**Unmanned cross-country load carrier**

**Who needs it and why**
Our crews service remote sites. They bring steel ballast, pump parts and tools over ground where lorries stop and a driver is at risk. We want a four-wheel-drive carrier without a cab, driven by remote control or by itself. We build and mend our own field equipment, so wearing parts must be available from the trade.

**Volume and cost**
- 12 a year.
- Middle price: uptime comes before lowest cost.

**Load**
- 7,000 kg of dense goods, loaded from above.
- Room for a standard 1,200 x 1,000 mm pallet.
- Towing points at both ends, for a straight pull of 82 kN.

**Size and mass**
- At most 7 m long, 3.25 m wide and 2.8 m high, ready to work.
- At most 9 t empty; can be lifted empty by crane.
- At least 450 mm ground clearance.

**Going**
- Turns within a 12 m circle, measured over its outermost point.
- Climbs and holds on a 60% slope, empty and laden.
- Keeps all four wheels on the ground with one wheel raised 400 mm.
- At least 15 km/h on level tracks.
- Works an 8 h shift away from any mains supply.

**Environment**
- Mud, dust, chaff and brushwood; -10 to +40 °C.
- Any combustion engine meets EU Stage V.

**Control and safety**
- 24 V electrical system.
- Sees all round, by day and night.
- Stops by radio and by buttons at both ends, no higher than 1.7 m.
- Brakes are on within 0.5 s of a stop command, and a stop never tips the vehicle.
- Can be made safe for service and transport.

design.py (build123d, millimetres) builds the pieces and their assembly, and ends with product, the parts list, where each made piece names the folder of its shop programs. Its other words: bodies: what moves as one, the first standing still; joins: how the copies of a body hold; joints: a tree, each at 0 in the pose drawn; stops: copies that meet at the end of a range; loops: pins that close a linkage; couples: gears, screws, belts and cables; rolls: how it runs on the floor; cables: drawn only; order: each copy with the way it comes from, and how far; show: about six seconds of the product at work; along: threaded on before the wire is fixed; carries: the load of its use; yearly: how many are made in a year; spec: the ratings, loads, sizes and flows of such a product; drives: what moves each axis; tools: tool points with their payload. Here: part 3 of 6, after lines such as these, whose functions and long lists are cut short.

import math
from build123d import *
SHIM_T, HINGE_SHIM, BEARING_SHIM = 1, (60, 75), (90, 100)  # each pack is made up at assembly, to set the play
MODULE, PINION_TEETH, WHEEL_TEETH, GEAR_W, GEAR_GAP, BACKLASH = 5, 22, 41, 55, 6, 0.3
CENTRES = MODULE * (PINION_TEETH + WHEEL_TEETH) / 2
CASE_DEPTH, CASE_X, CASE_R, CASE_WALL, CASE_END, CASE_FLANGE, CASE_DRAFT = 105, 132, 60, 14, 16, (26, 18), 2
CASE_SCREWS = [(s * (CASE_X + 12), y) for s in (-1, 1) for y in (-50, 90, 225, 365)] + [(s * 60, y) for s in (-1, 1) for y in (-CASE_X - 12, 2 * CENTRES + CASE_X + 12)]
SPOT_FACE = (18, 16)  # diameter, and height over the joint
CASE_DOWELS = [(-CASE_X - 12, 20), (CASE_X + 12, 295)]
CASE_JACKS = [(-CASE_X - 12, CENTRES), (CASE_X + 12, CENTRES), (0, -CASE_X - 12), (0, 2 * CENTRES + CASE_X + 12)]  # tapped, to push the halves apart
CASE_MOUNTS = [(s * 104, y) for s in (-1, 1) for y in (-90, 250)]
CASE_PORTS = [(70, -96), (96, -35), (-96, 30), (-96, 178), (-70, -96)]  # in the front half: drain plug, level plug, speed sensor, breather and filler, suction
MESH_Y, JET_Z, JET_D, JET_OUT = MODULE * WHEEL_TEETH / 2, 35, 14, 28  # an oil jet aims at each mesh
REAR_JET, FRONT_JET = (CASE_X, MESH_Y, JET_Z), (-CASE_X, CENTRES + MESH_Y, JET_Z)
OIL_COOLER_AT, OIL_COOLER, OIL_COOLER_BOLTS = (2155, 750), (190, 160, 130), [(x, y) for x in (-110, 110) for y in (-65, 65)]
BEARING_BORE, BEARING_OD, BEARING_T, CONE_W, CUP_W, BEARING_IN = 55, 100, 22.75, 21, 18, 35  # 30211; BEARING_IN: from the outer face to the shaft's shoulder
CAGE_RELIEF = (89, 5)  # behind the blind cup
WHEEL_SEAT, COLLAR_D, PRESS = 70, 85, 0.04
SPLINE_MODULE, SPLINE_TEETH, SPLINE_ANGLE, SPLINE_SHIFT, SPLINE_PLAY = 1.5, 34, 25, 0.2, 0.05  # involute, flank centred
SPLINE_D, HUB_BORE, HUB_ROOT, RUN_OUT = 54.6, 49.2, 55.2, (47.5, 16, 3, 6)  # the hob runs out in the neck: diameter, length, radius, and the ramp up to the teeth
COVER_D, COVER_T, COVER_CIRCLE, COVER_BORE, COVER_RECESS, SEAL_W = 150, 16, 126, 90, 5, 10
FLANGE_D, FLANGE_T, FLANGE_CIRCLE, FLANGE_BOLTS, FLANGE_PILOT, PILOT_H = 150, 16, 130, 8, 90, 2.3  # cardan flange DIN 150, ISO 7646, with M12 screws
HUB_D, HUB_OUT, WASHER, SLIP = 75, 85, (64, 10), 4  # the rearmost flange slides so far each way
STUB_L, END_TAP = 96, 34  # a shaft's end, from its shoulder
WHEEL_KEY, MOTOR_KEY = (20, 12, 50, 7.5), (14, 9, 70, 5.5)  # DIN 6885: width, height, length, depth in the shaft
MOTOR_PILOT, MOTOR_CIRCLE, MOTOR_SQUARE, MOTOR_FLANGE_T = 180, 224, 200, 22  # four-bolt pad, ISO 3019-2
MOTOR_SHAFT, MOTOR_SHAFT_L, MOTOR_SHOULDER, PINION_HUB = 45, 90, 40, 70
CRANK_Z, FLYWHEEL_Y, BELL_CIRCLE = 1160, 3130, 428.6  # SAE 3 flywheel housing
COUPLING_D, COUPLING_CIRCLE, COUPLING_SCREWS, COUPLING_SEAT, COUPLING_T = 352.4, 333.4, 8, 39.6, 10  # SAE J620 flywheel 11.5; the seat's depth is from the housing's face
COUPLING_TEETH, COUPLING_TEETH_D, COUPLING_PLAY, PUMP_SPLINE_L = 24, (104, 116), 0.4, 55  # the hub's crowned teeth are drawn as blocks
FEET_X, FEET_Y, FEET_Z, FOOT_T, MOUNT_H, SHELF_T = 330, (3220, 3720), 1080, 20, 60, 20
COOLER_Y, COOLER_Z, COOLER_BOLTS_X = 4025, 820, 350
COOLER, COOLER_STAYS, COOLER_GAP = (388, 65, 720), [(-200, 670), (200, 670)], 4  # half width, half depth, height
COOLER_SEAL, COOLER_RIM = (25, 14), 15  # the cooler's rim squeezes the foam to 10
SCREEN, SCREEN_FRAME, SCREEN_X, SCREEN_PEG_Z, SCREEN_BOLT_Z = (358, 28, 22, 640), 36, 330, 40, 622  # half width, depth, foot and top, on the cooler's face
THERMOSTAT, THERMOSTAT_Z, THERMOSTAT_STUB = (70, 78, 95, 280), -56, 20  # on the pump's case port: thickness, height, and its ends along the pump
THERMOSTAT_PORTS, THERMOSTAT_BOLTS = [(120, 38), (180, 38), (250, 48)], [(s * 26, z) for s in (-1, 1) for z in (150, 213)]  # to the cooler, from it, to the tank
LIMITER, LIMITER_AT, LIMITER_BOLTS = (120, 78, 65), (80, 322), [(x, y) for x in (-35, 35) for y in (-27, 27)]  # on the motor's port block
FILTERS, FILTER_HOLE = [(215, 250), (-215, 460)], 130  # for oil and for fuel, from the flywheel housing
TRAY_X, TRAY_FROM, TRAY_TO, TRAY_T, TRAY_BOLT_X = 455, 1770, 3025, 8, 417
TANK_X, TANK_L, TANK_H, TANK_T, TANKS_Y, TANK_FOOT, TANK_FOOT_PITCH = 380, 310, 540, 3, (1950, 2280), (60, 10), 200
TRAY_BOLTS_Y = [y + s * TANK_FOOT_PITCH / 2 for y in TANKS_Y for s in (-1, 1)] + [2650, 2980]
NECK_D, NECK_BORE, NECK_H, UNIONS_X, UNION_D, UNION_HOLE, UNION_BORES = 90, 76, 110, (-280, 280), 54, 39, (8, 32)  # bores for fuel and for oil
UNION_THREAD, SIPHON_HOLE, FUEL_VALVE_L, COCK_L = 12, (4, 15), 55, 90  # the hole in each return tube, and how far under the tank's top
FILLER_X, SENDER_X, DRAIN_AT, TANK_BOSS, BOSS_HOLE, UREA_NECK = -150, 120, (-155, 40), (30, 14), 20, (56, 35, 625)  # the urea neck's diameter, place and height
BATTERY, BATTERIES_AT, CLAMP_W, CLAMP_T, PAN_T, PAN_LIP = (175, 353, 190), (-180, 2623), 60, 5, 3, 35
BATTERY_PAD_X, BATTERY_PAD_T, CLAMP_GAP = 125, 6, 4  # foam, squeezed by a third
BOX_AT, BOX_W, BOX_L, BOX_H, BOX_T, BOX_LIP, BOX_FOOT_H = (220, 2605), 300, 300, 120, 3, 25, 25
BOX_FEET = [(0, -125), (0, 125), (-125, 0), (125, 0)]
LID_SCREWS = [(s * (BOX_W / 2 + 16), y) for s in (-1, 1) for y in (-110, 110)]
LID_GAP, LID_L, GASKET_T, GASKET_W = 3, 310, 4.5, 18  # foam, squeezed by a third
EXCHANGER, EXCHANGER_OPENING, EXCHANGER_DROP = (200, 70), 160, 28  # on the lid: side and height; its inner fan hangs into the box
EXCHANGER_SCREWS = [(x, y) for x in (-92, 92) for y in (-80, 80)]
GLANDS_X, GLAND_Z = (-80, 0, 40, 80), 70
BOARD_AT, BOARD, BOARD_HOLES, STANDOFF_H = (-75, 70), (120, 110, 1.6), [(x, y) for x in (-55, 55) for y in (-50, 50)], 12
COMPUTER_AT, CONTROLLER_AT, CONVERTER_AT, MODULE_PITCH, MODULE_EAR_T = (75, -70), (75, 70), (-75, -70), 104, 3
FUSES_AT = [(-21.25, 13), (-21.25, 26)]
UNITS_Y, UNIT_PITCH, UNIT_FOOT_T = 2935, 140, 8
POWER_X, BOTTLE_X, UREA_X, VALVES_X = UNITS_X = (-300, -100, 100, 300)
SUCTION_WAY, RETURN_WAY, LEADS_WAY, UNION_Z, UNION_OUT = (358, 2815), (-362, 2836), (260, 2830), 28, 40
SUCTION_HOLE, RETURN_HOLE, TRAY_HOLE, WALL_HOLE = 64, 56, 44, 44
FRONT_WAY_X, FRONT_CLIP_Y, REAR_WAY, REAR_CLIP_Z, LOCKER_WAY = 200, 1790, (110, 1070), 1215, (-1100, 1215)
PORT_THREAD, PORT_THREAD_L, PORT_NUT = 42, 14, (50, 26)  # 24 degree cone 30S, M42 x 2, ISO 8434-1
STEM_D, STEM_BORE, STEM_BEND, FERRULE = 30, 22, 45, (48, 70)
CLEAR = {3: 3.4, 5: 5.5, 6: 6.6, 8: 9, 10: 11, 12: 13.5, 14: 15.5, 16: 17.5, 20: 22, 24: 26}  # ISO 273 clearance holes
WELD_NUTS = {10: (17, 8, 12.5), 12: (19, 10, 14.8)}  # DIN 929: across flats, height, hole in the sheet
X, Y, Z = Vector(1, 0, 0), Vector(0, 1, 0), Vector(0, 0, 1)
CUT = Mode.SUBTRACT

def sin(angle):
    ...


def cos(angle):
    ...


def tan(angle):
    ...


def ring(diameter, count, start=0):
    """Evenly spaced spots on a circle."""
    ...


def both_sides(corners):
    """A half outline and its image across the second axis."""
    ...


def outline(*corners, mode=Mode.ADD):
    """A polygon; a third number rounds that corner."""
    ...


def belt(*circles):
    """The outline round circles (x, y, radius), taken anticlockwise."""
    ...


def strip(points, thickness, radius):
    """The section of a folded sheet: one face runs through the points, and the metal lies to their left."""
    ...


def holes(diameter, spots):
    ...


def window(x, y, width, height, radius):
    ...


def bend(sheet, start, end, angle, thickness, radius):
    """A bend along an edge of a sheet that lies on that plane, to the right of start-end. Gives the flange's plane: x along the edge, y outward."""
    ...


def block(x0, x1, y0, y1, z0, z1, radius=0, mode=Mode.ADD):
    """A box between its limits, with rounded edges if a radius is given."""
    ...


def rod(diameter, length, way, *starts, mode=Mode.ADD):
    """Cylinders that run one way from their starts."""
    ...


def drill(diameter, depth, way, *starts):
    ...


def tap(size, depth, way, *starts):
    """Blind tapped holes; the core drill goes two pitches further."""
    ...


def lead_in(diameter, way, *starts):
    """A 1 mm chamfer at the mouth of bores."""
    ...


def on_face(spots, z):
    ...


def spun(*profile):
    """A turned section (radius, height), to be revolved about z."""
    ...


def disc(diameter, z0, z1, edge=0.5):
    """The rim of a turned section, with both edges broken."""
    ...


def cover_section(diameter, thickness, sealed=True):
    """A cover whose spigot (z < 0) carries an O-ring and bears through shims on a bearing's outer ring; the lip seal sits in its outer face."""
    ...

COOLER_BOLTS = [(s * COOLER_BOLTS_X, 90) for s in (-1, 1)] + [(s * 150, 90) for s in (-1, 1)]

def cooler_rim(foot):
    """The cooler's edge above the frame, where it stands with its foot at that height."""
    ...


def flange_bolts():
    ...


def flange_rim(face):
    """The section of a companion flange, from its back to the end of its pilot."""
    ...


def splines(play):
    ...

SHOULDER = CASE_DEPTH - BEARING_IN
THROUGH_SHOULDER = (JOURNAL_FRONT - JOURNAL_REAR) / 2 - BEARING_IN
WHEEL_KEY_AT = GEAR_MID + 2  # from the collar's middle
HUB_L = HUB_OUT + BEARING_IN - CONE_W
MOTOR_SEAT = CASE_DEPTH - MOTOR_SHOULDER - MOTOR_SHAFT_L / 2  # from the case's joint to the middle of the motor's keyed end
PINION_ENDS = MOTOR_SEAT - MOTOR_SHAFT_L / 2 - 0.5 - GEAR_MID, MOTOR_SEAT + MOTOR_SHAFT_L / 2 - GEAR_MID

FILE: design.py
def gear_teeth(teeth):
    """Involute teeth of 20 degrees, the first along +x; case hardened, and then ground to ISO 1328 grade 6."""
    pitch = MODULE * teeth / 2
    base, root, tip = pitch * cos(20), pitch - 1.25 * MODULE, pitch + MODULE
    unrolled = lambda r: math.degrees(math.tan(a := math.acos(min(base / r, 1))) - a)
    half = lambda r: 90 / teeth - math.degrees(BACKLASH / 4 / pitch) + unrolled(pitch) - unrolled(r)
    corner, fillet_spots = MODULE / 4, []
    floor = 180 / teeth - math.degrees((math.pi * MODULE / 4 + BACKLASH / 4 - (pitch - root) * tan(20) - corner * tan(35)) / pitch)
    for lean in (0, 28, 48, 62, 70):  # the hob's rounded corner rolls out the root fillet
        run = (pitch - root - corner) * tan(lean)
        across, out = run + corner * sin(lean), root + corner * (1 - cos(lean))
        fillet_spots.append((math.hypot(across, out), floor - math.degrees(math.atan2(across, out) - run / pitch)))
    start = fillet_spots[-1][0]
    flank_spots = [(r, half(r)) for r in (start + (tip - start) * share for share in (0.1, 0.3, 0.65, 1))]
    spot = lambda r, angle: Vector(r * cos(angle), r * sin(angle))
    edges = []
    for middle in (360 * k / teeth for k in range(teeth)):
        for side in (-1, 1):
            flank = [spot(r, middle + side * angle) for r, angle in fillet_spots + flank_spots]
            edges += [Edge.make_three_point_arc(*flank[k:k + 3]) for k in (0, 2, 4, 6)]
        edges.append(Edge.make_three_point_arc(*[spot(tip, middle + k * half(tip)) for k in (-1, 0, 1)]))
        edges.append(Edge.make_three_point_arc(*[spot(root, middle + a) for a in (floor, 180 / teeth, 360 / teeth - floor)]))
    return Face(Wire(edges))


def keyway_top(bore, key):
    return bore / 2 + key[1] - key[3] + 0.3


def hub_keyway(bore, key, z0, z1):
    block(0, keyway_top(bore, key), -key[0] / 2, key[0] / 2, z0, z1, mode=CUT)


def key_place(seat, key, z):
    """The floor of a shaft's keyway."""
    return Plane((seat / 2 - key[3], 0, z), Z, X)


def key_outline(seat, key, z):
    with BuildSketch(key_place(seat, key, z)) as slot:
        SlotOverall(key[2], key[0])
    return slot.sketch


def parallel_key(key):
    with BuildPart() as part:
        with BuildSketch():
            SlotOverall(key[2], key[0])
        extrude(amount=key[1])
    return part.part


def keyed_gear(teeth, bore, key, ends=(-GEAR_W / 2, GEAR_W / 2), hub=0):
    low, high = ends
    with BuildPart() as gear:
        extrude(gear_teeth(teeth), GEAR_W / 2, both=True)
        if hub:
            revolve(spun((0, low), *disc(hub, low, high, 1), (0, high)), Axis.Z)
        revolve(spun((0, low), (bore / 2 + 1, low), (bore / 2, low + 1), (bore / 2, high - 1), (bore / 2 + 1, high), (0, high)), Axis.Z, mode=CUT)
        hub_keyway(bore, key, low, high)
    return gear.part


def make_gear_wheel():
    return keyed_gear(WHEEL_TEETH, WHEEL_SEAT, WHEEL_KEY)


def make_motor_pinion():
    return keyed_gear(PINION_TEETH, MOTOR_SHAFT - PRESS, MOTOR_KEY, PINION_ENDS, PINION_HUB)


def bearing_seat(shoulder):
    """A shaft's section from its shoulder over the bearing's seat."""
    seat, end = BEARING_BORE / 2 + 0.01, shoulder + CONE_W - 0.5
    return [(WHEEL_SEAT / 2 - 1, shoulder), (seat, shoulder), (seat, end - 1), (seat - 0.5, end)]


def drive_end(shoulder):
    """And on through the neck and over the splines to its end."""
    tip, start, end = SPLINE_D / 2, shoulder + CONE_W - 0.5, shoulder + STUB_L
    neck = [(tip, start), (RUN_OUT[0] / 2, start, RUN_OUT[2]), (RUN_OUT[0] / 2, start + RUN_OUT[1]), (tip, start + RUN_OUT[1] + RUN_OUT[3])]
    return [*bearing_seat(shoulder)[:-1], *neck, (tip, end - 2), (tip - 2, end), (0, end)]


def other_end(section):
    return [(r, -z, *rounded) for r, z, *rounded in reversed(section)]


def spline_flank(tooth, side, radii, play):
    """Points on one involute flank of the shaft's splines, whose first tooth lies along +x; play thickens the tooth."""
    pitch = SPLINE_MODULE * SPLINE_TEETH / 2
    thickness = SPLINE_MODULE * (math.pi / 2 + 2 * SPLINE_SHIFT * tan(SPLINE_ANGLE)) + play
    unrolled = lambda r: math.tan(a := math.acos(pitch * cos(SPLINE_ANGLE) / r)) - a
    angles = [360 * tooth / SPLINE_TEETH + side * math.degrees(thickness / 2 / pitch + unrolled(pitch) - unrolled(r)) for r in radii]
    return [(r * cos(angle), r * sin(angle)) for r, angle in zip(radii, angles)]


def hub_splines():
    """The corners of the broach's section."""
    radii = HUB_BORE / 2 - 0.2, (HUB_BORE + HUB_ROOT) / 4, HUB_ROOT / 2
    return [spot for tooth in range(SPLINE_TEETH) for side in (-1, 1) for spot in spline_flank(tooth, side, radii[::-side], SPLINE_PLAY)]

def spline_gaps():
    root, tip = SPLINE_MODULE * (SPLINE_TEETH / 2 + SPLINE_SHIFT - 1.25), SPLINE_D / 2 + 0.3
    near, far = (spline_flank(tooth, side, (root, (root + tip) / 2, tip), -SPLINE_PLAY) for tooth, side in ((0, 1), (1, -1)))
    gap = Face(Wire([Edge.make_three_point_arc(*near), Edge.make_line(near[-1], far[-1]), Edge.make_three_point_arc(*far), Edge.make_line(far[0], near[0])]))
    return [gap.rotate(Axis.Z, 360 * k / SPLINE_TEETH) for k in range(SPLINE_TEETH)]


SPLINE_FROM = CONE_W + RUN_OUT[1] / 2  # from the shoulder, in the neck


def spline_and_tap_ends(shoulder):
    for way in (-1, 1):
        add([Solid.extrude(Pos(0, 0, way * (shoulder + SPLINE_FROM)) * gap, Z * way * STUB_L) for gap in spline_gaps()], mode=CUT)
        tap(16, END_TAP, Z * -way, (0, 0, way * (shoulder + STUB_L)))


def wheel_seat():
    """From the collar to the shoulder."""
    seat = WHEEL_SEAT / 2 + PRESS
    return [(COLLAR_D / 2, GEAR_GAP / 2), (seat, GEAR_GAP / 2), (seat, SHOULDER - 2)]


def make_output_shaft():
    with BuildPart() as shaft:
        revolve(spun(*other_end(wheel_seat() + drive_end(SHOULDER)), (COLLAR_D / 2, GEAR_GAP / 2), (WHEEL_SEAT / 2, GEAR_GAP / 2), (WHEEL_SEAT / 2, SHOULDER - 2), *drive_end(SHOULDER)), Axis.Z)
        spline_and_tap_ends(SHOULDER)
        extrude(key_outline(WHEEL_SEAT, WHEEL_KEY, -WHEEL_KEY_AT), WHEEL_KEY[1], mode=CUT)
    return shaft.part


def make_layshaft():
    end, pinion = [*bearing_seat(SHOULDER), (0, SHOULDER + CONE_W - 0.5)], -GEAR_GAP / 2 - GEAR_W
    with BuildPart() as shaft:
        revolve(spun(*other_end(end), (WHEEL_SEAT / 2, 2 - SHOULDER), (WHEEL_SEAT / 2, pinion), (COLLAR_D / 2, pinion), *wheel_seat(), *end), Axis.Z)
        extrude(Pos(0, 0, pinion) * gear_teeth(PINION_TEETH), GEAR_W, Z)
        extrude(key_outline(WHEEL_SEAT, WHEEL_KEY, WHEEL_KEY_AT), WHEEL_KEY[1], mode=CUT)
    return shaft.part


def make_through_shaft():
    half = [(WHEEL_SEAT / 2, THROUGH_SHOULDER - 2), *drive_end(THROUGH_SHOULDER)]
    with BuildPart() as shaft:
        revolve(spun(*other_end(half), *half), Axis.Z)
        spline_and_tap_ends(THROUGH_SHOULDER)
    return shaft.part


WASHER_AT = STUB_L - CONE_W + 0.5  # from the flange's inner end


def splined_flange(start, floor):
    """z = 0 is the bearing's face; the splines run from start to the floor of the washer's pocket."""
    bore, pocket = HUB_BORE / 2, WASHER[0] / 2 + 1
    with BuildPart() as flange:
        revolve(spun((bore + 1, start), (HUB_D / 2 - 3, start), (HUB_D / 2, start + 6), (HUB_D / 2, HUB_L - 34), (HUB_D / 2 + 12, HUB_L - FLANGE_T), *flange_rim(HUB_L),
                     (pocket, HUB_L + PILOT_H), (pocket, floor), (bore, floor), (bore, start + 1)), Axis.Z)
        with BuildSketch():
            outline(*hub_splines())
        extrude(amount=floor, mode=CUT)
        drill(12, FLANGE_T, -Z, *on_face(flange_bolts(), HUB_L))
    return flange.part


def make_drive_flange():
    return splined_flange(0, WASHER_AT)


SLIP_ENDS = SLIP, STUB_L - CONE_W - SLIP


def make_slip_flange():
    """The rear cardan shaft is too short to slide, so this flange does."""
    return splined_flange(*SLIP_ENDS)


def make_end_washer():
    with BuildPart() as washer:
        with BuildSketch():
            Circle(WASHER[0] / 2)
            holes(CLEAR[16], [(0, 0)])
        extrude(amount=WASHER[1])
    return washer.part


def bearing_cover(sealed):
    with BuildPart() as cover:
        revolve(cover_section(COVER_D, COVER_T, sealed), Axis.Z)
        drill(CLEAR[10], COVER_T, Z, *on_face(ring(COVER_CIRCLE, 4, 45), 0))
    return cover.part


def make_seal_cover():
    return bearing_cover(True)


def make_blind_cover():
    return bearing_cover(False)


def make_shaft_seal():
    """75 x 100 x 10; its back is at z = 0."""
    r, out = HUB_D / 2, BEARING_OD / 2
    with BuildPart() as seal:
        revolve(spun((r + 2, 0), (out - 0.8, 0), (out, -1), (out, 1 - SEAL_W), (out - 0.8, -SEAL_W), (out - 3.5, -SEAL_W), (out - 3.5, -3), (r + 3.5, -3), (r + 3.5, -9), (r + 2, -9.5), (r, -7), (r + 2, -3)), Axis.Z)
    return seal.part


CUP_ANGLE, ROLLER_LEAN, ROLLER_APEX, ROLLER_OUT, ROLLERS = 14.93, 13.15, -154.25, 170.3, 20


def make_bearing_cup():
    """Its back is at z = 0."""
    race = lambda z: 0.04 + (z - ROLLER_APEX) * tan(CUP_ANGLE)
    with BuildPart() as cup:
        revolve(spun((race(0), 0), (BEARING_OD / 2, 0, 1.5), (BEARING_OD / 2, CUP_W), (race(CUP_W), CUP_W)), Axis.Z)
    return cup.part


def make_bearing_cone():
    taper, long = CUP_ANGLE - ROLLER_LEAN, 0.68 * CONE_W
    race = lambda z: 0.2 + (z - ROLLER_APEX) * tan(ROLLER_LEAN - taper)
    small, low, high = BEARING_T - CONE_W, 4.5, BEARING_T - 4
    with BuildPart() as cone:
        revolve(spun((BEARING_BORE / 2, small), (race(low) + 1.3, small), (race(low) + 1.3, low - 1), (race(low - 1), low - 1), (race(high + 1), high + 1), (race(high) + 3.7, high + 1),
                     (race(high) + 3.7, BEARING_T), (BEARING_BORE / 2, BEARING_T, 2)), Axis.Z)
        with Locations(*[Rot(0, 0, 360 * k / ROLLERS) * Pos(0, 0, ROLLER_APEX) * Rot(0, ROLLER_LEAN, 0) * Pos(0, 0, ROLLER_OUT) for k in range(ROLLERS)]):
            Cone((ROLLER_OUT - long / 2) * tan(taper), (ROLLER_OUT + long / 2) * tan(taper), long)
    return cone.part


def case_outline(grow, z):
    with BuildSketch(Plane.XY.offset(z)) as plan:
        with Locations((0, CENTRES)):
            RectangleRounded(2 * (CASE_X + grow), 2 * (CENTRES + CASE_X + grow), CASE_R + grow)
    return plan.sketch


def case_room(stock=0):
    lean, floor = tan(CASE_DRAFT), CASE_DEPTH - CASE_END
    with BuildPart() as room:
        loft([case_outline(-CASE_WALL + lean * stock, -stock), case_outline(-CASE_WALL - lean * floor, floor)])
        for y, width, height in ((CENTRES, COVER_D + 4, 4 * CENTRES), (2 * CENTRES + 20, 3 * CASE_X, MOTOR_SQUARE + 50), (-CASE_X, 3 * CASE_X, 124)):
            with BuildSketch(Plane.XY.offset(floor + 1)):
                with Locations((0, y)):
                    Rectangle(width, height)
            extrude(amount=SHOULDER - floor - 1, taper=CASE_DRAFT, mode=CUT)  # thickens the end wall for bearings and screws
        fillet([edge for face in room.faces().filter_by(Plane.XY).group_by(Axis.Z)[-1] for edge in face.edges()], 5)
    return room.part


def case_casting(stock=0):
    """One pattern serves both halves: the joint is at z = 0, the output shaft on the z axis, the others above it along y. Stock is left on both faces."""
    lean, room = tan(CASE_DRAFT), case_room(stock)
    with BuildPart() as casting:
        loft([case_outline(CASE_FLANGE[0] + lean * stock, -stock), case_outline(CASE_FLANGE[0] - lean * CASE_FLANGE[1], CASE_FLANGE[1])])
        loft([case_outline(0, CASE_FLANGE[1]), case_outline(-lean * (CASE_DEPTH + stock - CASE_FLANGE[1]), CASE_DEPTH + stock)])
        fillet(casting.faces().filter_by(Plane.XY).sort_by(Axis.Z)[1].inner_wires()[0].edges(), 2.5)
        add(room, mode=CUT)
    return casting.part


def motor_bolts():
    return [(x, 2 * CENTRES + y) for x, y in ring(MOTOR_CIRCLE, 4, 135)]


def cover_screws(*heights):
    return [(x, height + y) for height in heights for x, y in ring(COVER_CIRCLE, 4, 45)]


def make_rear_case():
    with BuildPart() as case:
        add(case_casting())
        drill(BEARING_OD, CASE_DEPTH, Z, (0, 0, 0), (0, CENTRES, 0))
        lead_in(BEARING_OD, -Z, (0, 0, CASE_DEPTH), (0, CENTRES, CASE_DEPTH))
        drill(10, CASE_FLANGE[1], Z, *on_face(CASE_SCREWS, 0))
        drill(10, CASE_FLANGE[1], Z, *on_face(CASE_DOWELS, 0))
        tap(10, 20, -Z, *on_face(cover_screws(0, CENTRES), CASE_DEPTH))
        tap(16, 24, -Z, *on_face(CASE_MOUNTS, CASE_DEPTH))
        drill(JET_D, CASE_WALL + 3, -X, REAR_JET)  # M14 x 1.5
    return case.part


def make_front_case():
    with BuildPart() as case:
        add(case_casting())
        drill(BEARING_OD, CASE_DEPTH, Z, (0, 0, 0))
        lead_in(BEARING_OD, -Z, (0, 0, CASE_DEPTH))
        drill(BEARING_OD, SHOULDER + BEARING_T, Z, (0, CENTRES, 0))
        drill(CAGE_RELIEF[0], SHOULDER + BEARING_T + CAGE_RELIEF[1], Z, (0, CENTRES, 0))
        drill(MOTOR_PILOT, CASE_DEPTH, Z, (0, 2 * CENTRES, 0))
        drill(CLEAR[10], CASE_FLANGE[1], Z, *on_face(CASE_SCREWS, 0))
        drill(10, CASE_FLANGE[1], Z, *on_face(CASE_JACKS, 0))
        drill(SPOT_FACE[0], 2, Z, *on_face(CASE_SCREWS, SPOT_FACE[1]))
        drill(10.02, CASE_FLANGE[1], Z, *on_face([(-x, y) for x, y in CASE_DOWELS], 0))
        tap(10, 20, -Z, *on_face(cover_screws(0), CASE_DEPTH))
        drill(16, BEARING_IN, -Z, *on_face(motor_bolts(), CASE_DEPTH))
        drill(18, BEARING_IN, -Z, *on_face(CASE_PORTS, CASE_DEPTH))  # M18 x 1.5
        drill(JET_D, CASE_WALL + 3, X, FRONT_JET)  # M14 x 1.5
    return case.part


def make_screw_plug():
    with BuildPart() as plug:
        rod(18, 12, -Z, (0, 0, 0))
        rod(23, 4, Z, (0, 0, 0))
        extrude(hexagon(17), 12)
    return plug.part


def make_breather():
    with BuildPart() as breather:
        revolve(spun((0, -12), (9, -12), (9, 0), (11, 0), (11, 12), (14, 12), (14, 26, 3), (0, 26)), Axis.Z)
        extrude(hexagon(24), 8)
        drill(8, 34, Z, (0, 0, -12))
        drill(3, 28, X, (-14, 0, 17))
    return breather.part


def make_suction_union():
    with BuildPart() as union:
        extrude(hexagon(24), 10)
        rod(18, 12 + JET_OUT, Z, (0, 0, -12))
        drill(12, 12 + JET_OUT, Z, (0, 0, -12))
    return union.part


def make_oil_jet():
    """Its thread seals by its taper, so the hexagon stands clear of the wall at z = 0."""
    with BuildPart() as jet:
        revolve(spun((1, -24), (3, -24), (3, -12), (JET_D / 2, -12), (JET_D / 2, 4), (5, 4), (5, JET_OUT), (3, JET_OUT), (3, -8), (1, -10)), Axis.Z)
        extrude(Pos(0, 0, 3) * hexagon(17), 8)
        drill(6, 8, Z, (0, 0, 3))
    return jet.part


def make_oil_cooler():
    """Pump, filter, core and fan; its foot is at z = 0."""
    long, high, deep = OIL_COOLER
    with BuildPart() as cooler:
        with BuildSketch():
            RectangleRounded(long + 60, high + 4, 12)
            holes(CLEAR[8], OIL_COOLER_BOLTS)
        extrude(amount=UNIT_FOOT_T)
        block(-long / 2, long / 2, -high / 2, high / 2, 0, deep, 6)
        drill(high - 20, 15, -Z, (15, 0, deep))
        rod(50, 15, -Z, (15, 0, deep))  # the fan's hub
    return cooler.part


def make_speed_sensor():
    with BuildPart() as sensor:
        rod(18, CASE_DEPTH + GEAR_GAP / 2 - 1.5, -Z, (0, 0, 0))
        extrude(hexagon(24), 10)
        rod(14, 30, Z, (0, 0, 0))
    return sensor.part


MOTOR_L, MOTOR_PORTS, MOTOR_DRAIN, MOTOR_STUB = 370, [(s * 40, 0) for s in (-1, 1)], -38, 16


LIMITER_TAPS = [(x, LIMITER_AT[0], LIMITER_AT[1] + y) for x, y in LIMITER_BOLTS]
LIMITER_COIL, TRANSDUCER_L = (40, 70), 55


def make_limit_valve():
    """It stands on z = 0, on the motor's two auxiliary ports; its coil points along -x."""
    long, wide, high = LIMITER
    with BuildPart() as valve:
        block(-long / 2, long / 2, -wide / 2, wide / 2, 0, high, 2)
        rod(*LIMITER_COIL, -X, (-long / 2, 0, high / 2))
        drill(14, 15, -X, (long / 2, 0, high / 2))  # M14 x 1.5, into the forward line
        drill(CLEAR[10], high, Z, *on_face(LIMITER_BOLTS, 0))
    return valve.part


def make_pressure_sensor():
    with BuildPart() as sensor:
        extrude(hexagon(22), 10)
        revolve(spun((0, -12), (7, -12), (7, 0), (10.5, 0), (10.5, 40), (6, 40), (6, TRANSDUCER_L), (0, TRANSDUCER_L)), Axis.Z)
    return sensor.part


def make_drive_motor():
    """Its flange is at z = 0, its shaft toward -z, y is up."""
    with BuildPart() as motor:
        with BuildSketch():
            RectangleRounded(MOTOR_SQUARE, MOTOR_SQUARE, 20)
            holes(CLEAR[16], [(x, y - 2 * CENTRES) for x, y in motor_bolts()])
        extrude(amount=MOTOR_FLANGE_T)
        revolve(spun((0, -12), (MOTOR_PILOT / 2 - 1, -12), (MOTOR_PILOT / 2 - 0.03, -11), (MOTOR_PILOT / 2 - 0.03, 0), (82, 0), (82, 110, 30), (92, 150, 30), (92, 280), (0, 280)), Axis.Z)
        block(-70, 70, -80, 80, 275, MOTOR_L, 8)  # port block
        rod(45, 55, Y, (0, 70, 240))  # displacement solenoid
        rod(PORT_THREAD, MOTOR_STUB, Z, *on_face(MOTOR_PORTS, MOTOR_L))
        rod(26, MOTOR_STUB, Z, (0, MOTOR_DRAIN, MOTOR_L))
        tap(10, 20, -Y, *LIMITER_TAPS)
        revolve(spun((0, -12), (30.1, -12), (30.1, 120), (66, 120), (66, 260), (0, 260)), Axis.Z, mode=CUT)
    return motor.part


def ferrule_mouth(angle, rise, leg):
    """Where the hose leaves a hose end, along z."""
    return Pos(0, 0, rise) * Rot(0, angle, 0) * Pos(0, 0, leg)


def make_hose_end(angle, rise, leg):
    """Swivel nut, bent stem and swaged ferrule. The port's stub ends at z = 0, and the stem bends toward +x."""
    mouth = Plane(ferrule_mouth(angle, rise, leg))
    with BuildPart() as end:
        with BuildLine() as stem:
            FilletPolyline((0, 0, 0), (0, 0, rise), mouth.origin, radius=STEM_BEND)
        with BuildSketch():
            Circle(STEM_D / 2)
        sweep(path=stem.wire())
        extrude(Pos(0, 0, -PORT_THREAD_L) * hexagon(PORT_NUT[0]), PORT_NUT[1])
        rod(*FERRULE, -mouth.z_dir, mouth.origin)
        with BuildSketch():
            Circle(STEM_BORE / 2)
        sweep(path=stem.wire(), mode=CUT)
        drill(PORT_THREAD, PORT_THREAD_L, -Z, (0, 0, 0))
    return end.part


MOTOR_TIP = -MOTOR_SHOULDER - MOTOR_SHAFT_L


def make_motor_shaft():
    with BuildPart() as shaft:
        revolve(spun((0, MOTOR_TIP), (MOTOR_SHAFT / 2 - 1, MOTOR_TIP), (MOTOR_SHAFT / 2, MOTOR_TIP + 1.5), (MOTOR_SHAFT / 2, -MOTOR_SHOULDER), (30, -MOTOR_SHOULDER), (30, 120.1), (64, 120.1),
                     (64, 259.9), (0, 259.9)), Axis.Z)
        extrude(key_outline(MOTOR_SHAFT, MOTOR_KEY, MOTOR_SEAT - CASE_DEPTH), MOTOR_KEY[1], mode=CUT)
        tap(16, END_TAP, Z, (0, 0, MOTOR_TIP))
    return shaft.part


# Power pack, along y from the flywheel housing's face

EXHAUST_BOLTS, SADDLE_Z = [(s * 250, 80) for s in (-1, 1)], 245
CAN_Y, CAN_Z, CAN_R, SHIELD_GAP, SHIELD_T, SHIELD_X = 30, SADDLE_Z + 125, 110, 14, 2, (-300, 360)
SHIELD_Z, SHIELD_BOLTS = CAN_Z + CAN_R + SHIELD_GAP, [(s * 165, CAN_Y) for s in (-1, 1)]
CLEANER_BOLTS, CLEANER_Z, CLEANER_INLET = [(-165, 280), (-165, 490)], 300, Vector(-405, 245, 533)
PUMP_L, GEAR_PUMP_PITCH = 400, 146  # SAE B two-bolt pad
PUMP_PORTS = {"boost": (130, -75, 159), "valve drain": (130, -10, 115), "motor drain": (-85, -72, PUMP_L + 12)}
TRAVEL_PORTS = [(-130, s * 35, 330) for s in (-1, 1)]
PUMP_X = 115  # half the width of its case
THERMOSTAT_TAPS = [(-PUMP_X, THERMOSTAT_Z + y, z) for y, z in THERMOSTAT_BOLTS]
CHARGE_OUT, CHARGE_IN = Vector(305, 515, 255), Vector(-285, 640, 240)  # the engine's charge air, to the cooler and back


def make_engine():
    foot = FEET_Z - CRANK_Z
    with BuildPart() as engine:
        rod(451, 150, Y, (0, 0, 0))  # flywheel housing
        block(-170, 170, 140, 700, -130, 300, 15)
        block(-150, 150, 200, 640, -290, -100, 25)  # sump
        block(-140, 140, 160, 680, 280, 400, 10)  # head
        block(-110, 110, 180, 660, 370, 470, 25)  # rocker cover
        block(-275, 275, 30, 130, 190, SADDLE_Z)
        block(-330, -130, 250, 520, CLEANER_Z - 20, CLEANER_Z)
        for y in FEET_Y:
            block(-FEET_X - 40, FEET_X + 40, y - FLYWHEEL_Y - 50, y - FLYWHEEL_Y + 50, foot, foot + FOOT_T)
        rod(70, 440, Y, (165, 200, 340))  # exhaust manifold
        rod(150, 70, Y, (240, 320, 310), (240, 420, 310))  # turbocharger
        rod(70, 200, Y, (240, 300, 310))
        rod(54, 90, -Y, CHARGE_OUT)
        rod(70, 440, Y, (-165, 200, CHARGE_IN.Z))  # inlet manifold
        rod(60, 155, -X, (-165, CHARGE_IN.Y - 50, CHARGE_IN.Z))
        rod(54, 50, -Y, CHARGE_IN)
        rod(140, 190, Y, (-225, 520, 120))  # alternator
        rod(70, 50, Y, (-225, 710, 120))
        rod(110, 250, Y, (-215, 150, 30))  # starter
        rod(95, 170, Z, *on_face(FILTERS, 20))
        drill(409.6, 130, Y, (0, 0, 0))
        drill(80.2, 700, Y, (0, 0, 0))
        drill(220, 500, Y, (0, 170, 0))
        drill(98, 290, Z, *[(0, 240 + 120 * k, 0) for k in range(4)])  # cylinders
        drill(CLEAR[16], FOOT_T, Z, *[(s * FEET_X, y - FLYWHEEL_Y, foot) for s in (-1, 1) for y in FEET_Y])
        tap(10, 22, Y, *[(x, 0, z) for x, z in ring(BELL_CIRCLE, 12, 15)])
        tap(12, 24, -Z, *on_face(EXHAUST_BOLTS, SADDLE_Z))
        drill(10, 20, -Z, *on_face(CLEANER_BOLTS, CLEANER_Z))
    return engine.part


def make_crankshaft():
    """Along z, with flywheel, pulley and fan."""
    with BuildPart() as blade:
        with BuildSketch(Plane((0, 0, 790), X, (0, -sin(28), cos(28)))):
            outline((60, -28), (285, -48, 20), (285, 48, 20), (60, 28))
        extrude(amount=4)
    with BuildPart() as crank:
        revolve(spun((0, 90), (120, 90), (120, COUPLING_SEAT), (COUPLING_D / 2, COUPLING_SEAT), (COUPLING_D / 2, COUPLING_SEAT - COUPLING_T), (190, COUPLING_SEAT - COUPLING_T), (190, 129.8),
                     (40, 129.8), (40, 700.2), (90, 700.2), (90, 760), (80, 760), (80, 815, 10), (0, 815)), Axis.Z)
        rod(170, 20, Z, *[(20 * throw, 0, 230 + 120 * k + s * 35) for k, throw in enumerate((1, -1, -1, 1)) for s in (-1, 1)])  # webs
        add([blade.part.rotate(Axis.Z, 40 * k, transform=True) for k in range(9)])
        tap(10, 20, Z, *on_face(ring(COUPLING_CIRCLE, COUPLING_SCREWS), COUPLING_SEAT))
    return crank.part


def coupling_teeth(play):
    root, tip = COUPLING_TEETH_D
    with BuildSketch() as section:
        Circle(root / 2 + play)
        with PolarLocations(0, COUPLING_TEETH // 2, angular_range=180):
            Rectangle(tip + 2 * play, 7 + 2 * play)
    return section.sketch


def make_coupling_flange():
    """Along z from the flywheel housing's face."""
    rim, back = COUPLING_D / 2 - 0.05, COUPLING_SEAT - COUPLING_T
    with BuildPart() as flange:
        revolve(spun((0, 20), (72, 20), (80, back), *disc(2 * rim, back, COUPLING_SEAT, 1), (85, COUPLING_SEAT), (72, PUMP_SPLINE_L), (0, PUMP_SPLINE_L)), Axis.Z)
        extrude(coupling_teeth(COUPLING_PLAY), PUMP_SPLINE_L, mode=CUT)
        drill(CLEAR[10], COUPLING_T, Z, *on_face(ring(COUPLING_CIRCLE, COUPLING_SCREWS), back))
    return flange.part


def make_coupling_hub():
    """Along z from the pump shaft's shoulder."""
    with BuildPart() as hub:
        revolve(spun((0, 0), *disc(90, 0, PUMP_SPLINE_L + 0.5, 1), (0, PUMP_SPLINE_L + 0.5)), Axis.Z)
        extrude(Pos(0, 0, 25) * coupling_teeth(0), 25)
        extrude(splines(0.05), PUMP_SPLINE_L + 0.5, mode=CUT)
    return hub.part


def make_engine_mount():
    with BuildPart() as mount:
        revolve(spun((0, 0), (50, 0), (50, 6), (42, MOUNT_H / 2, 30), (50, MOUNT_H - 6), (50, MOUNT_H), (0, MOUNT_H)), Axis.Z)
        drill(16, 22, Z, (0, 0, 0), (0, 0, MOUNT_H - 22))
    return mount.part


def make_drive_pump():
    """Along z, away from the engine, with its SAE 3 bell; y is up."""
    with BuildPart() as pump:
        revolve(spun((190, -6), (204.7, -6), (204.7, 0), (225, 0), (225, 14), (196, 14), (110, 90), (0, 90), (0, 75), (105, 75), (190, 0)), Axis.Z)
        block(-PUMP_X, PUMP_X, -105, 105, 85, PUMP_L, 15)
        block(110, 160, -50, 60, 150, 300, 6)  # swash plate control
        rod(PORT_THREAD, 20, X, *TRAVEL_PORTS)
        for port, diameter, way in zip(PUMP_PORTS.values(), (34, 22, 26), (-X, -X, -Z)):
            rod(diameter, 30, way, port)
        drill(CLEAR[10], 14, Z, *on_face(ring(BELL_CIRCLE, 12, 15), 0))
        drill(60.4, PUMP_L, Z, (0, 0, 0))
        drill(170, 200, Z, (0, 0, 130))
        drill(101.6, 10, -Z, (0, 0, PUMP_L))
        tap(12, 24, -Z, *[(s * GEAR_PUMP_PITCH / 2, 0, PUMP_L) for s in (-1, 1)])
        drill(32, 70, X, (-PUMP_X, THERMOSTAT_Z, THERMOSTAT_PORTS[1][0]))  # case port
        tap(10, 24, X, *THERMOSTAT_TAPS)
    return pump.part


def make_bypass_valve():
    """Drawn in place on the pump's side."""
    thick, high, start, end = THERMOSTAT
    with BuildPart() as valve:
        block(-PUMP_X, -PUMP_X - thick, THERMOSTAT_Z - high / 2, THERMOSTAT_Z + high / 2, start, end, 3)
        for z, diameter in THERMOSTAT_PORTS:
            rod(diameter, THERMOSTAT_STUB, -X, (-PUMP_X - thick, THERMOSTAT_Z, z))
        drill(CLEAR[10], thick, -X, *THERMOSTAT_TAPS)
    return valve.part


def make_pump_shaft():
    with BuildPart() as shaft:
        extrude(splines(0), -PUMP_SPLINE_L, Z)
        revolve(spun((0, 0), (35, 0), (35, 20), (30, 20), (30, 130.2), (82, 130.2), (82, 329.8), (30, 329.8), (30, 385), (12, 385), (12, PUMP_L + 40), (0, PUMP_L + 40)), Axis.Z)
        tap(16, END_TAP, Z, (0, 0, -PUMP_SPLINE_L))
    return shaft.part


def make_gear_pump():
    with BuildPart() as pump:
        with BuildSketch():
            belt((GEAR_PUMP_PITCH / 2, 0, 16), (0, 0, 60), (-GEAR_PUMP_PITCH / 2, 0, 16), (0, 0, 60))
            holes(CLEAR[12], [(-GEAR_PUMP_PITCH / 2, 0), (GEAR_PUMP_PITCH / 2, 0)])
        extrude(amount=14)
        rod(101.5, 9, -Z, (0, 0, 0))
        block(-52, 52, -75, 55, 10, 140, 14)
        rod(48, 62, X, (0, -10, 80))  # inlet
        rod(30, 85, -Y, (0, 0, 80))  # outlet
        drill(24.4, 52, Z, (0, 0, -9))
    return pump.part


def make_exhaust_unit():
    with BuildPart() as exhaust:
        with BuildLine(Plane.XZ.offset(35)) as pipe:
            FilletPolyline((200, CAN_Z), (300, CAN_Z), (300, -480), radius=60)
        with BuildSketch(Plane((200, -35, CAN_Z), z_dir=X)):
            Circle(43)  # lagged and clad, as it passes hoses
            Circle(32, mode=CUT)
        sweep(path=pipe.wire())
        with BuildSketch(Plane((0, CAN_Y, CAN_Z), X, Z)):
            outline(*both_sides([(220, 0), (220, CAN_R, 20)]))
        revolve(axis=Axis((0, CAN_Y, CAN_Z), X))
        rod(20, SHIELD_GAP + 5, -Z, *on_face(SHIELD_BOLTS, SHIELD_Z))
        tap(8, 14, -Z, *on_face(SHIELD_BOLTS, SHIELD_Z))
        rod(70, 60, Y, (240, 100, 310))  # inlet
        block(-272, 272, 35, 125, SADDLE_Z, SADDLE_Z + 10)
        block(-180, 180, 40, 100, SADDLE_Z, SADDLE_Z + 50)
        drill(CLEAR[12], 10, Z, *on_face(EXHAUST_BOLTS, SADDLE_Z))
    return exhaust.part


def make_heat_shield():
    out = CAN_R + SHIELD_GAP
    flat = out * tan(45 / 2)
    with BuildPart() as shield:
        with BuildSketch(Plane.YZ.offset(SHIELD_X[0])):
            strip([(CAN_Y + y, CAN_Z + z) for y, z in ((-out, -CAN_R), (-out, flat), (-flat, out), (flat, out), (out, flat), (out, -flat))], SHIELD_T, 2 * SHIELD_T)
        extrude(amount=SHIELD_X[1] - SHIELD_X[0])
        drill(CLEAR[8], SHIELD_T, Z, *on_face(SHIELD_BOLTS, SHIELD_Z))
        drill(30, SHIELD_T, Z, (UREA_X, CAN_Y, SHIELD_Z))  # the urea line
        block(195, SHIELD_X[1], CAN_Y + out, CAN_Y + out + SHIELD_T, 0, CAN_Z - 10, mode=CUT)  # the inlet
    return shield.part


def make_air_cleaner():
    with BuildPart() as cleaner:
        block(-380, -190, 185, 520, CLEANER_Z + 20, CLEANER_Z + 290, 10)
        block(-368, -202, 200, 380, CLEANER_Z + 280, CLEANER_Z + 305, 5)  # the element lifts out under this lid
        rod(90, 30, X, CLEANER_INLET)
        rod(80, 55, Y, (-285, 515, CLEANER_Z + 110))
        block(-325, -148, 255, 515, CLEANER_Z, CLEANER_Z + 8)
        block(-320, -250, 270, 500, CLEANER_Z, CLEANER_Z + 40)
        drill(CLEAR[10], 8, Z, *on_face(CLEANER_BOLTS, CLEANER_Z))
    return cleaner.part


def make_cooler():
    """Water, charge air and oil cores side by side; it stands on z = 0."""
    (wide, deep, high), fan = COOLER, (0, -135, CRANK_Z - COOLER_Z)
    with BuildPart() as cooler:
        block(-wide, wide, -deep, deep, 0, high)
        block(-wide, wide, deep - 5, 112, 0, 10)
        for k in range(-7, 8):
            block(44 * k - 14, 44 * k + 14, deep - 10, deep, 70, high - 70, mode=CUT)  # fins
        with BuildSketch(Plane.XZ.offset(-deep)):
            cooler_rim(0)
        extrude(amount=-COOLER_RIM)
        rod(612, 70, Y, fan)
        drill(600, 70, Y, fan)
        rod(60, 30, Z, (250, 0, high))
        tap(8, 13, -Y, *[(x, deep, z) for x, z in COOLER_STAYS])
        drill(CLEAR[10], 10, Z, *on_face(COOLER_BOLTS, 0))
        tap(8, 16, -Y, *screen_spots(SCREEN_BOLT_Z))
        drill(10.4, 14, -Y, *screen_spots(SCREEN_PEG_Z))
    return cooler.part


def screen_spots(z):
    return [(s * SCREEN_X, COOLER[1], z) for s in (-1, 1)]


def make_cooler_screen():
    """It stands on two pegs, behind all the air's ways in. Its 2 mm mesh is drawn coarser"""
    (half, deep, foot, top), face = SCREEN, Plane.XZ.offset(-COOLER[1])
    with BuildPart() as screen:
        with BuildSketch(face):
            outline(*both_sides([(half, foot, 20), (half, top, 20)]))
        extrude(amount=-deep)
        with BuildSketch(face):
            outline(*both_sides([(half - 2, foot + 2, 18), (half - 2, top - 2, 18)]))
        extrude(amount=2 - deep, mode=CUT)
        with BuildSketch(face):
            with Locations((0, (foot + top) / 2)):
                with GridLocations((2 * half - 2 * SCREEN_FRAME - 12) / 12, (top - foot - 2 * SCREEN_FRAME) / 11, 12, 11):
                    Rectangle(48, 45)
        extrude(amount=-deep, mode=CUT)
        rod(20, deep, Y, *screen_spots(SCREEN_PEG_Z), *screen_spots(SCREEN_BOLT_Z))
        rod(10, 12, -Y, *screen_spots(SCREEN_PEG_Z))
        drill(CLEAR[8], deep, Y, *screen_spots(SCREEN_BOLT_Z))
    return screen.part


# Equipment tray

CLAMP_X = BATTERY[0] + CLAMP_T + 24
CLAMP_BOLTS = [(BATTERIES_AT[0] + s * CLAMP_X, BATTERIES_AT[1]) for s in (-1, 1)]
UNIT_BOLTS = [(x + s * UNIT_PITCH / 2, UNITS_Y) for x in UNITS_X for s in (-1, 1)]
TRAY_BOLTS = [(s * TRAY_BOLT_X, y) for y in TRAY_BOLTS_Y for s in (-1, 1)]
FEET_AT = [(BOX_AT[0] + x, BOX_AT[1] + y) for x, y in BOX_FEET]
MODULE_SCREWS = [(x, y + s * MODULE_PITCH / 2) for x, y in (COMPUTER_AT, CONTROLLER_AT, CONVERTER_AT) for s in (-1, 1)]
STANDOFFS = [(BOARD_AT[0] + x, BOARD_AT[1] + y) for x, y in BOARD_HOLES]


def make_tray():
    with BuildPart() as tray:
        with BuildSketch():
            outline(*both_sides([(TRAY_X, TRAY_FROM, 20), (TRAY_X, TRAY_TO, 20)]))
            holes(CLEAR[12], TRAY_BOLTS)
            holes(8, CLAMP_BOLTS + UNIT_BOLTS + FEET_AT)
            holes(5, [(s * (FRONT_WAY_X - P_CLIP_HX), FRONT_CLIP_Y) for s in (-1, 1)])
            holes(SUCTION_HOLE, [SUCTION_WAY])
            holes(RETURN_HOLE, [RETURN_WAY])
            holes(TRAY_HOLE, [LEADS_WAY])
            holes(TANK_BOSS[0] + 20, [(DRAIN_AT[0], y + DRAIN_AT[1]) for y in TANKS_Y])
            for x in (POWER_X, VALVES_X):
                window(x, UNITS_Y, 108, 112, 8)  # their cables and hoses leave downward
        extrude(amount=-TRAY_T)
    return tray.part


def make_tank_trough():
    with BuildPart() as trough:
        with BuildSketch(Plane.XZ):
            strip([(-TANK_X, TANK_H), (-TANK_X, 0), (TANK_X, 0), (TANK_X, TANK_H)], TANK_T, TANK_T + 1)
        extrude(amount=TANK_L / 2 - TANK_T, both=True)
        drill(BOSS_HOLE, TANK_T, Z, (*DRAIN_AT, 0))
    return trough.part


def make_tank_wall():
    with BuildPart() as wall:
        with BuildSketch(Plane.XZ):
            outline(*both_sides([(TANK_X, 0, 2 * TANK_T + 1), (TANK_X, TANK_H)]))
        extrude(amount=TANK_T / 2, both=True)
    return wall.part


def make_tank_top():
    with BuildPart() as top:
        with BuildSketch():
            Rectangle(2 * TANK_X, TANK_L)
            holes(NECK_BORE, [(FILLER_X, 0)])
            holes(BOSS_HOLE, [(SENDER_X, 0)])
            holes(UNION_HOLE, [(x, 0) for x in UNIONS_X])
        extrude(amount=TANK_T)
    return top.part


def make_tank_foot():
    with BuildPart() as foot:
        with BuildSketch():
            RectangleRounded(2 * TRAY_BOLT_X + 50, TANK_FOOT[0], 12)
            holes(CLEAR[12], [(-TRAY_BOLT_X, 0), (TRAY_BOLT_X, 0)])
        extrude(amount=TANK_FOOT[1])
    return foot.part


def make_tank_filler():
    with BuildPart() as filler:
        revolve(spun((NECK_BORE / 2, 0), (NECK_D / 2, 0), (NECK_D / 2, NECK_H - 2), (NECK_D / 2 - 2, NECK_H - 2), (NECK_D / 2 - 2, NECK_H), (NECK_D / 2, NECK_H), (NECK_D / 2, NECK_H + 22, 6),
                     (0, NECK_H + 22), (0, NECK_H), (NECK_BORE / 2, NECK_H)), Axis.Z)
    return filler.part


def make_level_sender():
    with BuildPart() as sender:
        extrude(hexagon(27), 10)
        revolve(spun((0, 20 - TANK_H), (6, 20 - TANK_H), (6, -12), (9, -12), (9, 0), (13, 0), (13, 26, 3), (0, 26)), Axis.Z)
    return sender.part

def tank_union(bore, vented=False):
    """A return is vented over the fluid's level, so that it cannot siphon."""
    with BuildPart() as union:
        rod(UNION_D, 5, Z, (0, 0, 0))
        rod(bore + 14, UNION_Z + bore / 2 + 7, Z, (0, 0, 0))
        rod(bore + 10, UNION_OUT, Y, (0, 0, UNION_Z))
        rod(bore + 6, TANK_H - 30, -Z, (0, 0, 0))  # dip tube
        drill(bore + 1, TANK_H + UNION_Z, -Z, (0, 0, UNION_Z + bore / 2 + 2))
        drill(bore, UNION_OUT, Y, (0, 0, UNION_Z))
        if vented:
            drill(SIPHON_HOLE[0], bore, X, (0, 0, -SIPHON_HOLE[1]))
    return union.part


def make_fuel_valve():
    """Along z from the union's end, with y up; drawn open."""
    bore = UNION_BORES[0]
    with BuildPart() as valve:
        extrude(Pos(0, 0, -UNION_THREAD) * hexagon(22), UNION_THREAD + 6)  # swivel nut
        block(-15, 15, -15, 15, 6, 40, 2)
        rod(14, FUEL_VALVE_L, Z, (0, 0, 0))
        rod(32, 47, X, (13, 0, 23))  # coil
        drill(bore + 10, UNION_THREAD, -Z, (0, 0, 0))
        drill(bore, FUEL_VALVE_L, Z, (0, 0, 0))
    return valve.part


def make_suction_cock():
    """Along z from the union's end, with y up; drawn open, with ball and lever fixed"""
    bore = UNION_BORES[1]
    with BuildPart() as cock:
        extrude(Pos(0, 0, -UNION_THREAD) * hexagon(50), UNION_THREAD + 8)  # swivel nut
        revolve(spun((0, 8), (24, 8), (27, 16), (27, 62), (21, 70), (21, COCK_L), (0, COCK_L)), Axis.Z)
        rod(18, 32, Y, (0, 0, 39))
        block(-10, 10, 31, 35, 29, 125, 1.5)  # lever
        drill(bore + 10, UNION_THREAD, -Z, (0, 0, 0))
        drill(bore, COCK_L, Z, (0, 0, 0))
    return cock.part


POSTS = [(-55, s * 145) for s in (-1, 1)]


def make_battery():
    with BuildPart() as battery:
        block(-BATTERY[0] / 2, BATTERY[0] / 2, -BATTERY[1] / 2, BATTERY[1] / 2, 0, BATTERY[2], 7)
        rod(18, 18, Z, *on_face(POSTS, BATTERY[2]))
    return battery.part


def make_battery_tray():
    end = BATTERY[1] / 2 + 0.3 + PAN_T
    with BuildPart() as pan:
        with BuildSketch(Plane.YZ):
            strip([(-end, PAN_LIP), (-end, 0), (end, 0), (end, PAN_LIP)], PAN_T, PAN_T)
        extrude(amount=CLAMP_X + 20, both=True)
        drill(CLEAR[8], PAN_T, Z, (-CLAMP_X, 0, 0), (CLAMP_X, 0, 0))
    return pan.part


def make_battery_clamp():
    half = [(CLAMP_X + 20, 0), (BATTERY[0], 0), (BATTERY[0], BATTERY[2] + CLAMP_GAP)]
    with BuildPart() as clamp:
        with BuildSketch(Plane.XZ):
            strip(both_sides(half)[::-1], CLAMP_T, CLAMP_T + 1)
        extrude(amount=CLAMP_W / 2, both=True)
        drill(CLEAR[8], CLAMP_T, Z, (-CLAMP_X, 0, 0), (CLAMP_X, 0, 0))
    return clamp.part


def make_battery_pad():
    with BuildPart() as pad:
        with BuildSketch():
            Rectangle(CLAMP_W, CLAMP_W)
        extrude(amount=-BATTERY_PAD_T)
    return pad.part


def unit_foot():
    with BuildSketch() as foot:
        RectangleRounded(UNIT_PITCH + 30, 130, 12)
        holes(CLEAR[8], [(-UNIT_PITCH / 2, 0), (UNIT_PITCH / 2, 0)])
    return foot.sketch


def make_power_box():
    with BuildPart() as box:
        extrude(unit_foot(), UNIT_FOOT_T)
        block(-54, 54, -70, 70, 0, 200, 8)
    return box.part


def make_valve_block():
    with BuildPart() as valves:
        extrude(unit_foot(), UNIT_FOOT_T)
        block(-54, 54, -70, 75, 0, 130, 3)
        rod(34, 70, Z, (-30, -50, 130), (30, -50, 130))  # solenoids
        revolve(Pos(0, 25, 0) * spun((0, 130), (18, 130), (18, 150), (52, 150, 30), (52, 330, 45), (0, 330)), Axis((0, 25, 0), Z))  # brake accumulator
    return valves.part


def make_urea_tank():
    with BuildPart() as tank:
        extrude(unit_foot(), UNIT_FOOT_T)
        block(-54, 54, -75, 75, 0, 480, 12)
        rod(UREA_NECK[0], UREA_NECK[2] - 460, -Z, (0, *UREA_NECK[1:]))
    return tank.part


def make_extinguisher():
    with BuildPart() as bottle:
        extrude(unit_foot(), UNIT_FOOT_T)
        revolve(spun((0, 0), (54, 0), (54, 400, 40), (16, 420), (16, 440), (24, 440), (24, 480), (0, 480)), Axis.Z)
    return bottle.part


# Electronics box. Seam sealer closes its folded corners


def make_electronics_box():
    x, y, out = BOX_W / 2 - 2 * BOX_T, BOX_L / 2 - 2 * BOX_T, BOX_T - 0.3
    corners, rise = [(-x, -y), (-x, y), (x, y), (x, -y)], BOX_H - 4 * BOX_T
    with BuildPart() as box:
        with BuildSketch():
            outline(*corners)
            holes(CLEAR[8], BOX_FEET)
            holes(6.4, MODULE_SCREWS)
            holes(4.2, STANDOFFS)
        extrude(amount=BOX_T)
        for k, (start, end) in enumerate(zip(corners, corners[1:] + corners[:1])):
            wall, long, lipped = bend(Plane.XY, start, end, 90, BOX_T, BOX_T), math.dist(start, end), k % 2 == 0
            high = rise if lipped else rise + 2 * BOX_T
            with BuildSketch(wall):
                outline((0, 0), (long, 0), (long + out, out), (long + out, high - out), (long, high), (0, high), (-out, high - out), (-out, out))
                if k == 1:
                    holes(25.5, [(long / 2 + gland, GLAND_Z - 2 * BOX_T) for gland in GLANDS_X])
            extrude(amount=BOX_T)
            if lipped:
                with BuildSketch(bend(wall, (0, rise), (long, rise), -90, BOX_T, BOX_T)):
                    outline((0, 0), (long, 0), (long, BOX_LIP, 4), (0, BOX_LIP, 4))
                extrude(amount=BOX_T)
        drill(7.1, BOX_T, -Z, *on_face(LID_SCREWS, BOX_H))
    return box.part


def make_box_lid():
    with BuildPart() as lid:
        with BuildSketch():
            RectangleRounded(BOX_W + 2 * (BOX_LIP + BOX_T), LID_L, 8)
            holes(CLEAR[5], LID_SCREWS)
            holes(6.4, EXCHANGER_SCREWS)
            window(0, 0, EXCHANGER_OPENING, EXCHANGER_OPENING, 8)
        extrude(amount=BOX_T)
    return lid.part


def make_heat_exchanger():
    """Its gasketed flange is at z = 0. One fan stirs the box's air through the inner fins, the other blows the bay's air out between the outer ones."""
    (side, high), inner = EXCHANGER, EXCHANGER_OPENING / 2 - 2
    with BuildPart() as exchanger:
        with BuildSketch():
            RectangleRounded(side + 4, side, 8)
            holes(CLEAR[5], EXCHANGER_SCREWS)
        extrude(amount=MODULE_EAR_T)
        block(-inner - 4, inner + 4, -side / 2, side / 2, 0, high, 3)
        with BuildSketch():
            RectangleRounded(2 * inner, 2 * inner, 8)
        extrude(amount=-EXCHANGER_DROP)
        for k in range(-6, 7):
            block(12 * k - 4.5, 12 * k + 4.5, -side / 2, side / 2, 8, high - 25, mode=CUT)
        for z, way, depth in ((high, -Z, 26), (-EXCHANGER_DROP, Z, 20)):
            drill(116, depth, way, (0, 0, z))
            rod(44, depth + 2, way, (0, 0, z))  # the fans' hubs
    return exchanger.part


def make_lid_gasket():
    wide = BOX_W + GASKET_W
    with BuildPart() as gasket:
        with BuildSketch():
            Rectangle(wide, LID_L)
            Rectangle(wide - 2 * GASKET_W, LID_L - 2 * GASKET_W, mode=CUT)
        extrude(amount=-GASKET_T)
    return gasket.part


def make_rubber_foot():
    with BuildPart() as foot:
        rod(30, BOX_FOOT_H, Z, (0, 0, 0))
        rod(8, 10, -Z, (0, 0, 0))
        drill(8, 11, -Z, (0, 0, BOX_FOOT_H))
    return foot.part


def sealed_module(height, fins=0):
    with BuildPart() as module:
        with BuildSketch():
            RectangleRounded(100, MODULE_PITCH + 14, 6)
            holes(CLEAR[5], [(0, -MODULE_PITCH / 2), (0, MODULE_PITCH / 2)])
        extrude(amount=MODULE_EAR_T)
        block(-55, 55, -43, 43, 0, height, 3)
        for k in range(fins):
            block(-46 + 12 * k, -38 + 12 * k, -43, 43, height - 15, height, mode=CUT)
    return module.part


def make_stop_board():
    with BuildPart() as board:
        with BuildSketch():
            RectangleRounded(*BOARD[:2], 3)
            holes(3.2, BOARD_HOLES)
            holes(2.7, FUSES_AT)  # the fuse holders' pegs
        extrude(amount=BOARD[2])
    return board.part


# Standard parts


def hexagon(across_flats):
    with BuildSketch() as section:
        RegularPolygon(across_flats / 2, 6, major_radius=False)
    return section.sketch


HEX_HEADS = {8: (13, 5.3), 10: (16, 6.4), 12: (18, 7.5), 14: (21, 8.8), 16: (24, 10), 24: (36, 15)}
CAP_HEADS = {3: (5.5, 2.5), 5: (8.5, 4), 6: (10, 5), 10: (16, 8), 12: (18, 10), 16: (24, 14), 20: (30, 17)}


def hex_bolt(size, length):
    with BuildPart() as bolt:
        extrude(hexagon(HEX_HEADS[size][0]), HEX_HEADS[size][1])
        rod(size, length, -Z, (0, 0, 0))
    return bolt.part


def cap_screw(size, length):
    with BuildPart() as screw:
        rod(CAP_HEADS[size][0], size, Z, (0, 0, 0))
        rod(size, length, -Z, (0, 0, 0))
        extrude(Pos(0, 0, size) * hexagon(CAP_HEADS[size][1]), -0.55 * size, mode=CUT)
    return screw.part


def button_screw(size, length):
    with BuildPart() as screw:
        revolve(spun((0, -length), (size / 2, -length), (size / 2, 0), (0.875 * size, 0), (0.875 * size, 0.1 * size), (0.7 * size, 0.45 * size, 0.3 * size), (0.35 * size, 0.55 * size), (0, 0.55 * size)), Axis.Z)
        extrude(Pos(0, 0, 0.55 * size) * hexagon(0.58 * size), -0.3 * size, mode=CUT)
    return screw.part


def hex_nut(size, across_flats, height):
    with BuildPart() as nut:
        extrude(hexagon(across_flats), height)
        drill(size, height, Z, (0, 0, 0))
    return nut.part


def turned_part(*profile):
    with BuildPart() as part:
        revolve(spun(*profile), Axis.Z)
    return part.part


def weld_nut(size):
    across_flats, height, hole = WELD_NUTS[size]
    with BuildPart() as nut:
        extrude(hexagon(across_flats), height)
        rod(hole - 0.1, 1.2, -Z, (0, 0, 0))
        drill(size, height + 1.2, Z, (0, 0, -1.2))
    return nut.part


def plain_ring(bore, diameter, length):
    return turned_part((bore / 2, 0), (diameter / 2, 0), (diameter / 2, length), (bore / 2, length))


def shim(size):
    return plain_ring(size[0] + 0.1, size[1] - 0.2, SHIM_T)


def dowel(diameter, length):
    return turned_part((0, 0), *disc(diameter, 0, length, diameter / 10), (0, length))


def grommet(hole, panel):
    """The panel's face is at z = 0."""
    bore, groove, flange, lip = hole / 2 - 4, hole / 2, hole / 2 + 4, 2.2
    return turned_part((bore, -panel - lip, 1), (flange, -panel - lip, 1), (flange, -panel), (groove, -panel), (groove, 0), (flange, 0), (flange, lip, 1), (bore, lip, 1))


def o_ring(bore, cord):
    with BuildPart() as seal:
        Torus((bore + cord) / 2, cord / 2)
    return seal.part


def cable_gland(size, length, across_flats, height, bore):
    """Body, seal and dome nut as one solid"""
    dome = across_flats / 2 - 1
    with BuildPart() as gland:
        extrude(hexagon(across_flats), 6)
        revolve(spun((0, -length), (size / 2, -length), (size / 2, 0), (dome, 0), (dome, height, 4), (0, height)), Axis.Z)
        drill(bore, length + height, Z, (0, 0, -length))
    return gland.part


GREASE_NIPPLE_D = 10  # thread, major diameter
GREASE_NIPPLE_DEEP = 5.5  # length of the thread
GREASE_NIPPLE_AF = 11  # hexagon, across flats
GREASE_NIPPLE_BODY = 3  # height of the hexagon
GREASE_NIPPLE_ANGLE = 0  # the head's lean from the thread's axis
GREASE_NIPPLE_Z = 3  # height at which the head's axis leaves the thread's
GREASE_NIPPLE_OUT = 0  # along the head's axis to its foot
GREASE_NIPPLE_HEAD = 6.5  # diameter of the head's bead, which the coupler grips


def make_grease_nipple_nipple():
    lean = math.radians(GREASE_NIPPLE_ANGLE)
    along = (math.sin(lean), 0, math.cos(lean))
    with BuildPart() as nipple:
        Cylinder(GREASE_NIPPLE_D / 2, GREASE_NIPPLE_DEEP, align=(Align.CENTER, Align.CENTER, Align.MAX))
        chamfer(nipple.edges().group_by(Axis.Z)[0], 0.6)
        with BuildSketch():
            RegularPolygon(GREASE_NIPPLE_AF / 2, 6, major_radius=False, rotation=30)  # a flat faces +x
        extrude(amount=GREASE_NIPPLE_BODY)
        with BuildSketch(Plane(origin=(0, 0, GREASE_NIPPLE_Z), x_dir=(along[2], 0, -along[0]), z_dir=(0, -1, 0))):  # half the head
            f = GREASE_NIPPLE_OUT
            Polygon((0, 0), (3, 0), (3, f), (2.45, f + 1.4), (2.45, f + 2.8), (GREASE_NIPPLE_HEAD / 2, f + 3.8), (GREASE_NIPPLE_HEAD / 2, f + 4.9), (1.6, f + 7.5), (0, f + 7.5), align=None)
        revolve(axis=Axis((0, 0, GREASE_NIPPLE_Z), along))
        with Locations(Plane(origin=(0, 0, GREASE_NIPPLE_Z), x_dir=(along[2], 0, -along[0]), z_dir=along).offset(GREASE_NIPPLE_OUT + 7.5)):
            Cylinder(1, 1, mode=Mode.SUBTRACT)
            with Locations((0, 0, -0.9)):
                Sphere(0.9)  # the ball that closes it
        with Locations((0, 0, -GREASE_NIPPLE_DEEP)):
            Cylinder(1.25, GREASE_NIPPLE_DEEP + GREASE_NIPPLE_Z, align=(Align.CENTER, Align.CENTER, Align.MIN), mode=Mode.SUBTRACT)
    return nipple.part


def make_nipple_cap():
    """Its lip snaps in under the nipple's bead."""
    return turned_part((3.4, 3.2), (7, 3.2), (7, 13, 3), (0, 13), (0, 10.7), (3.4, 10.7), (3.4, 6.4), (2.8, 5.8), (2.8, 4.6))


R_CLIP_D = 4  # wire diameter
R_CLIP_L = 78  # length overall
R_CLIP_PIN = 20  # diameter of the pin that the drawn clip sits on
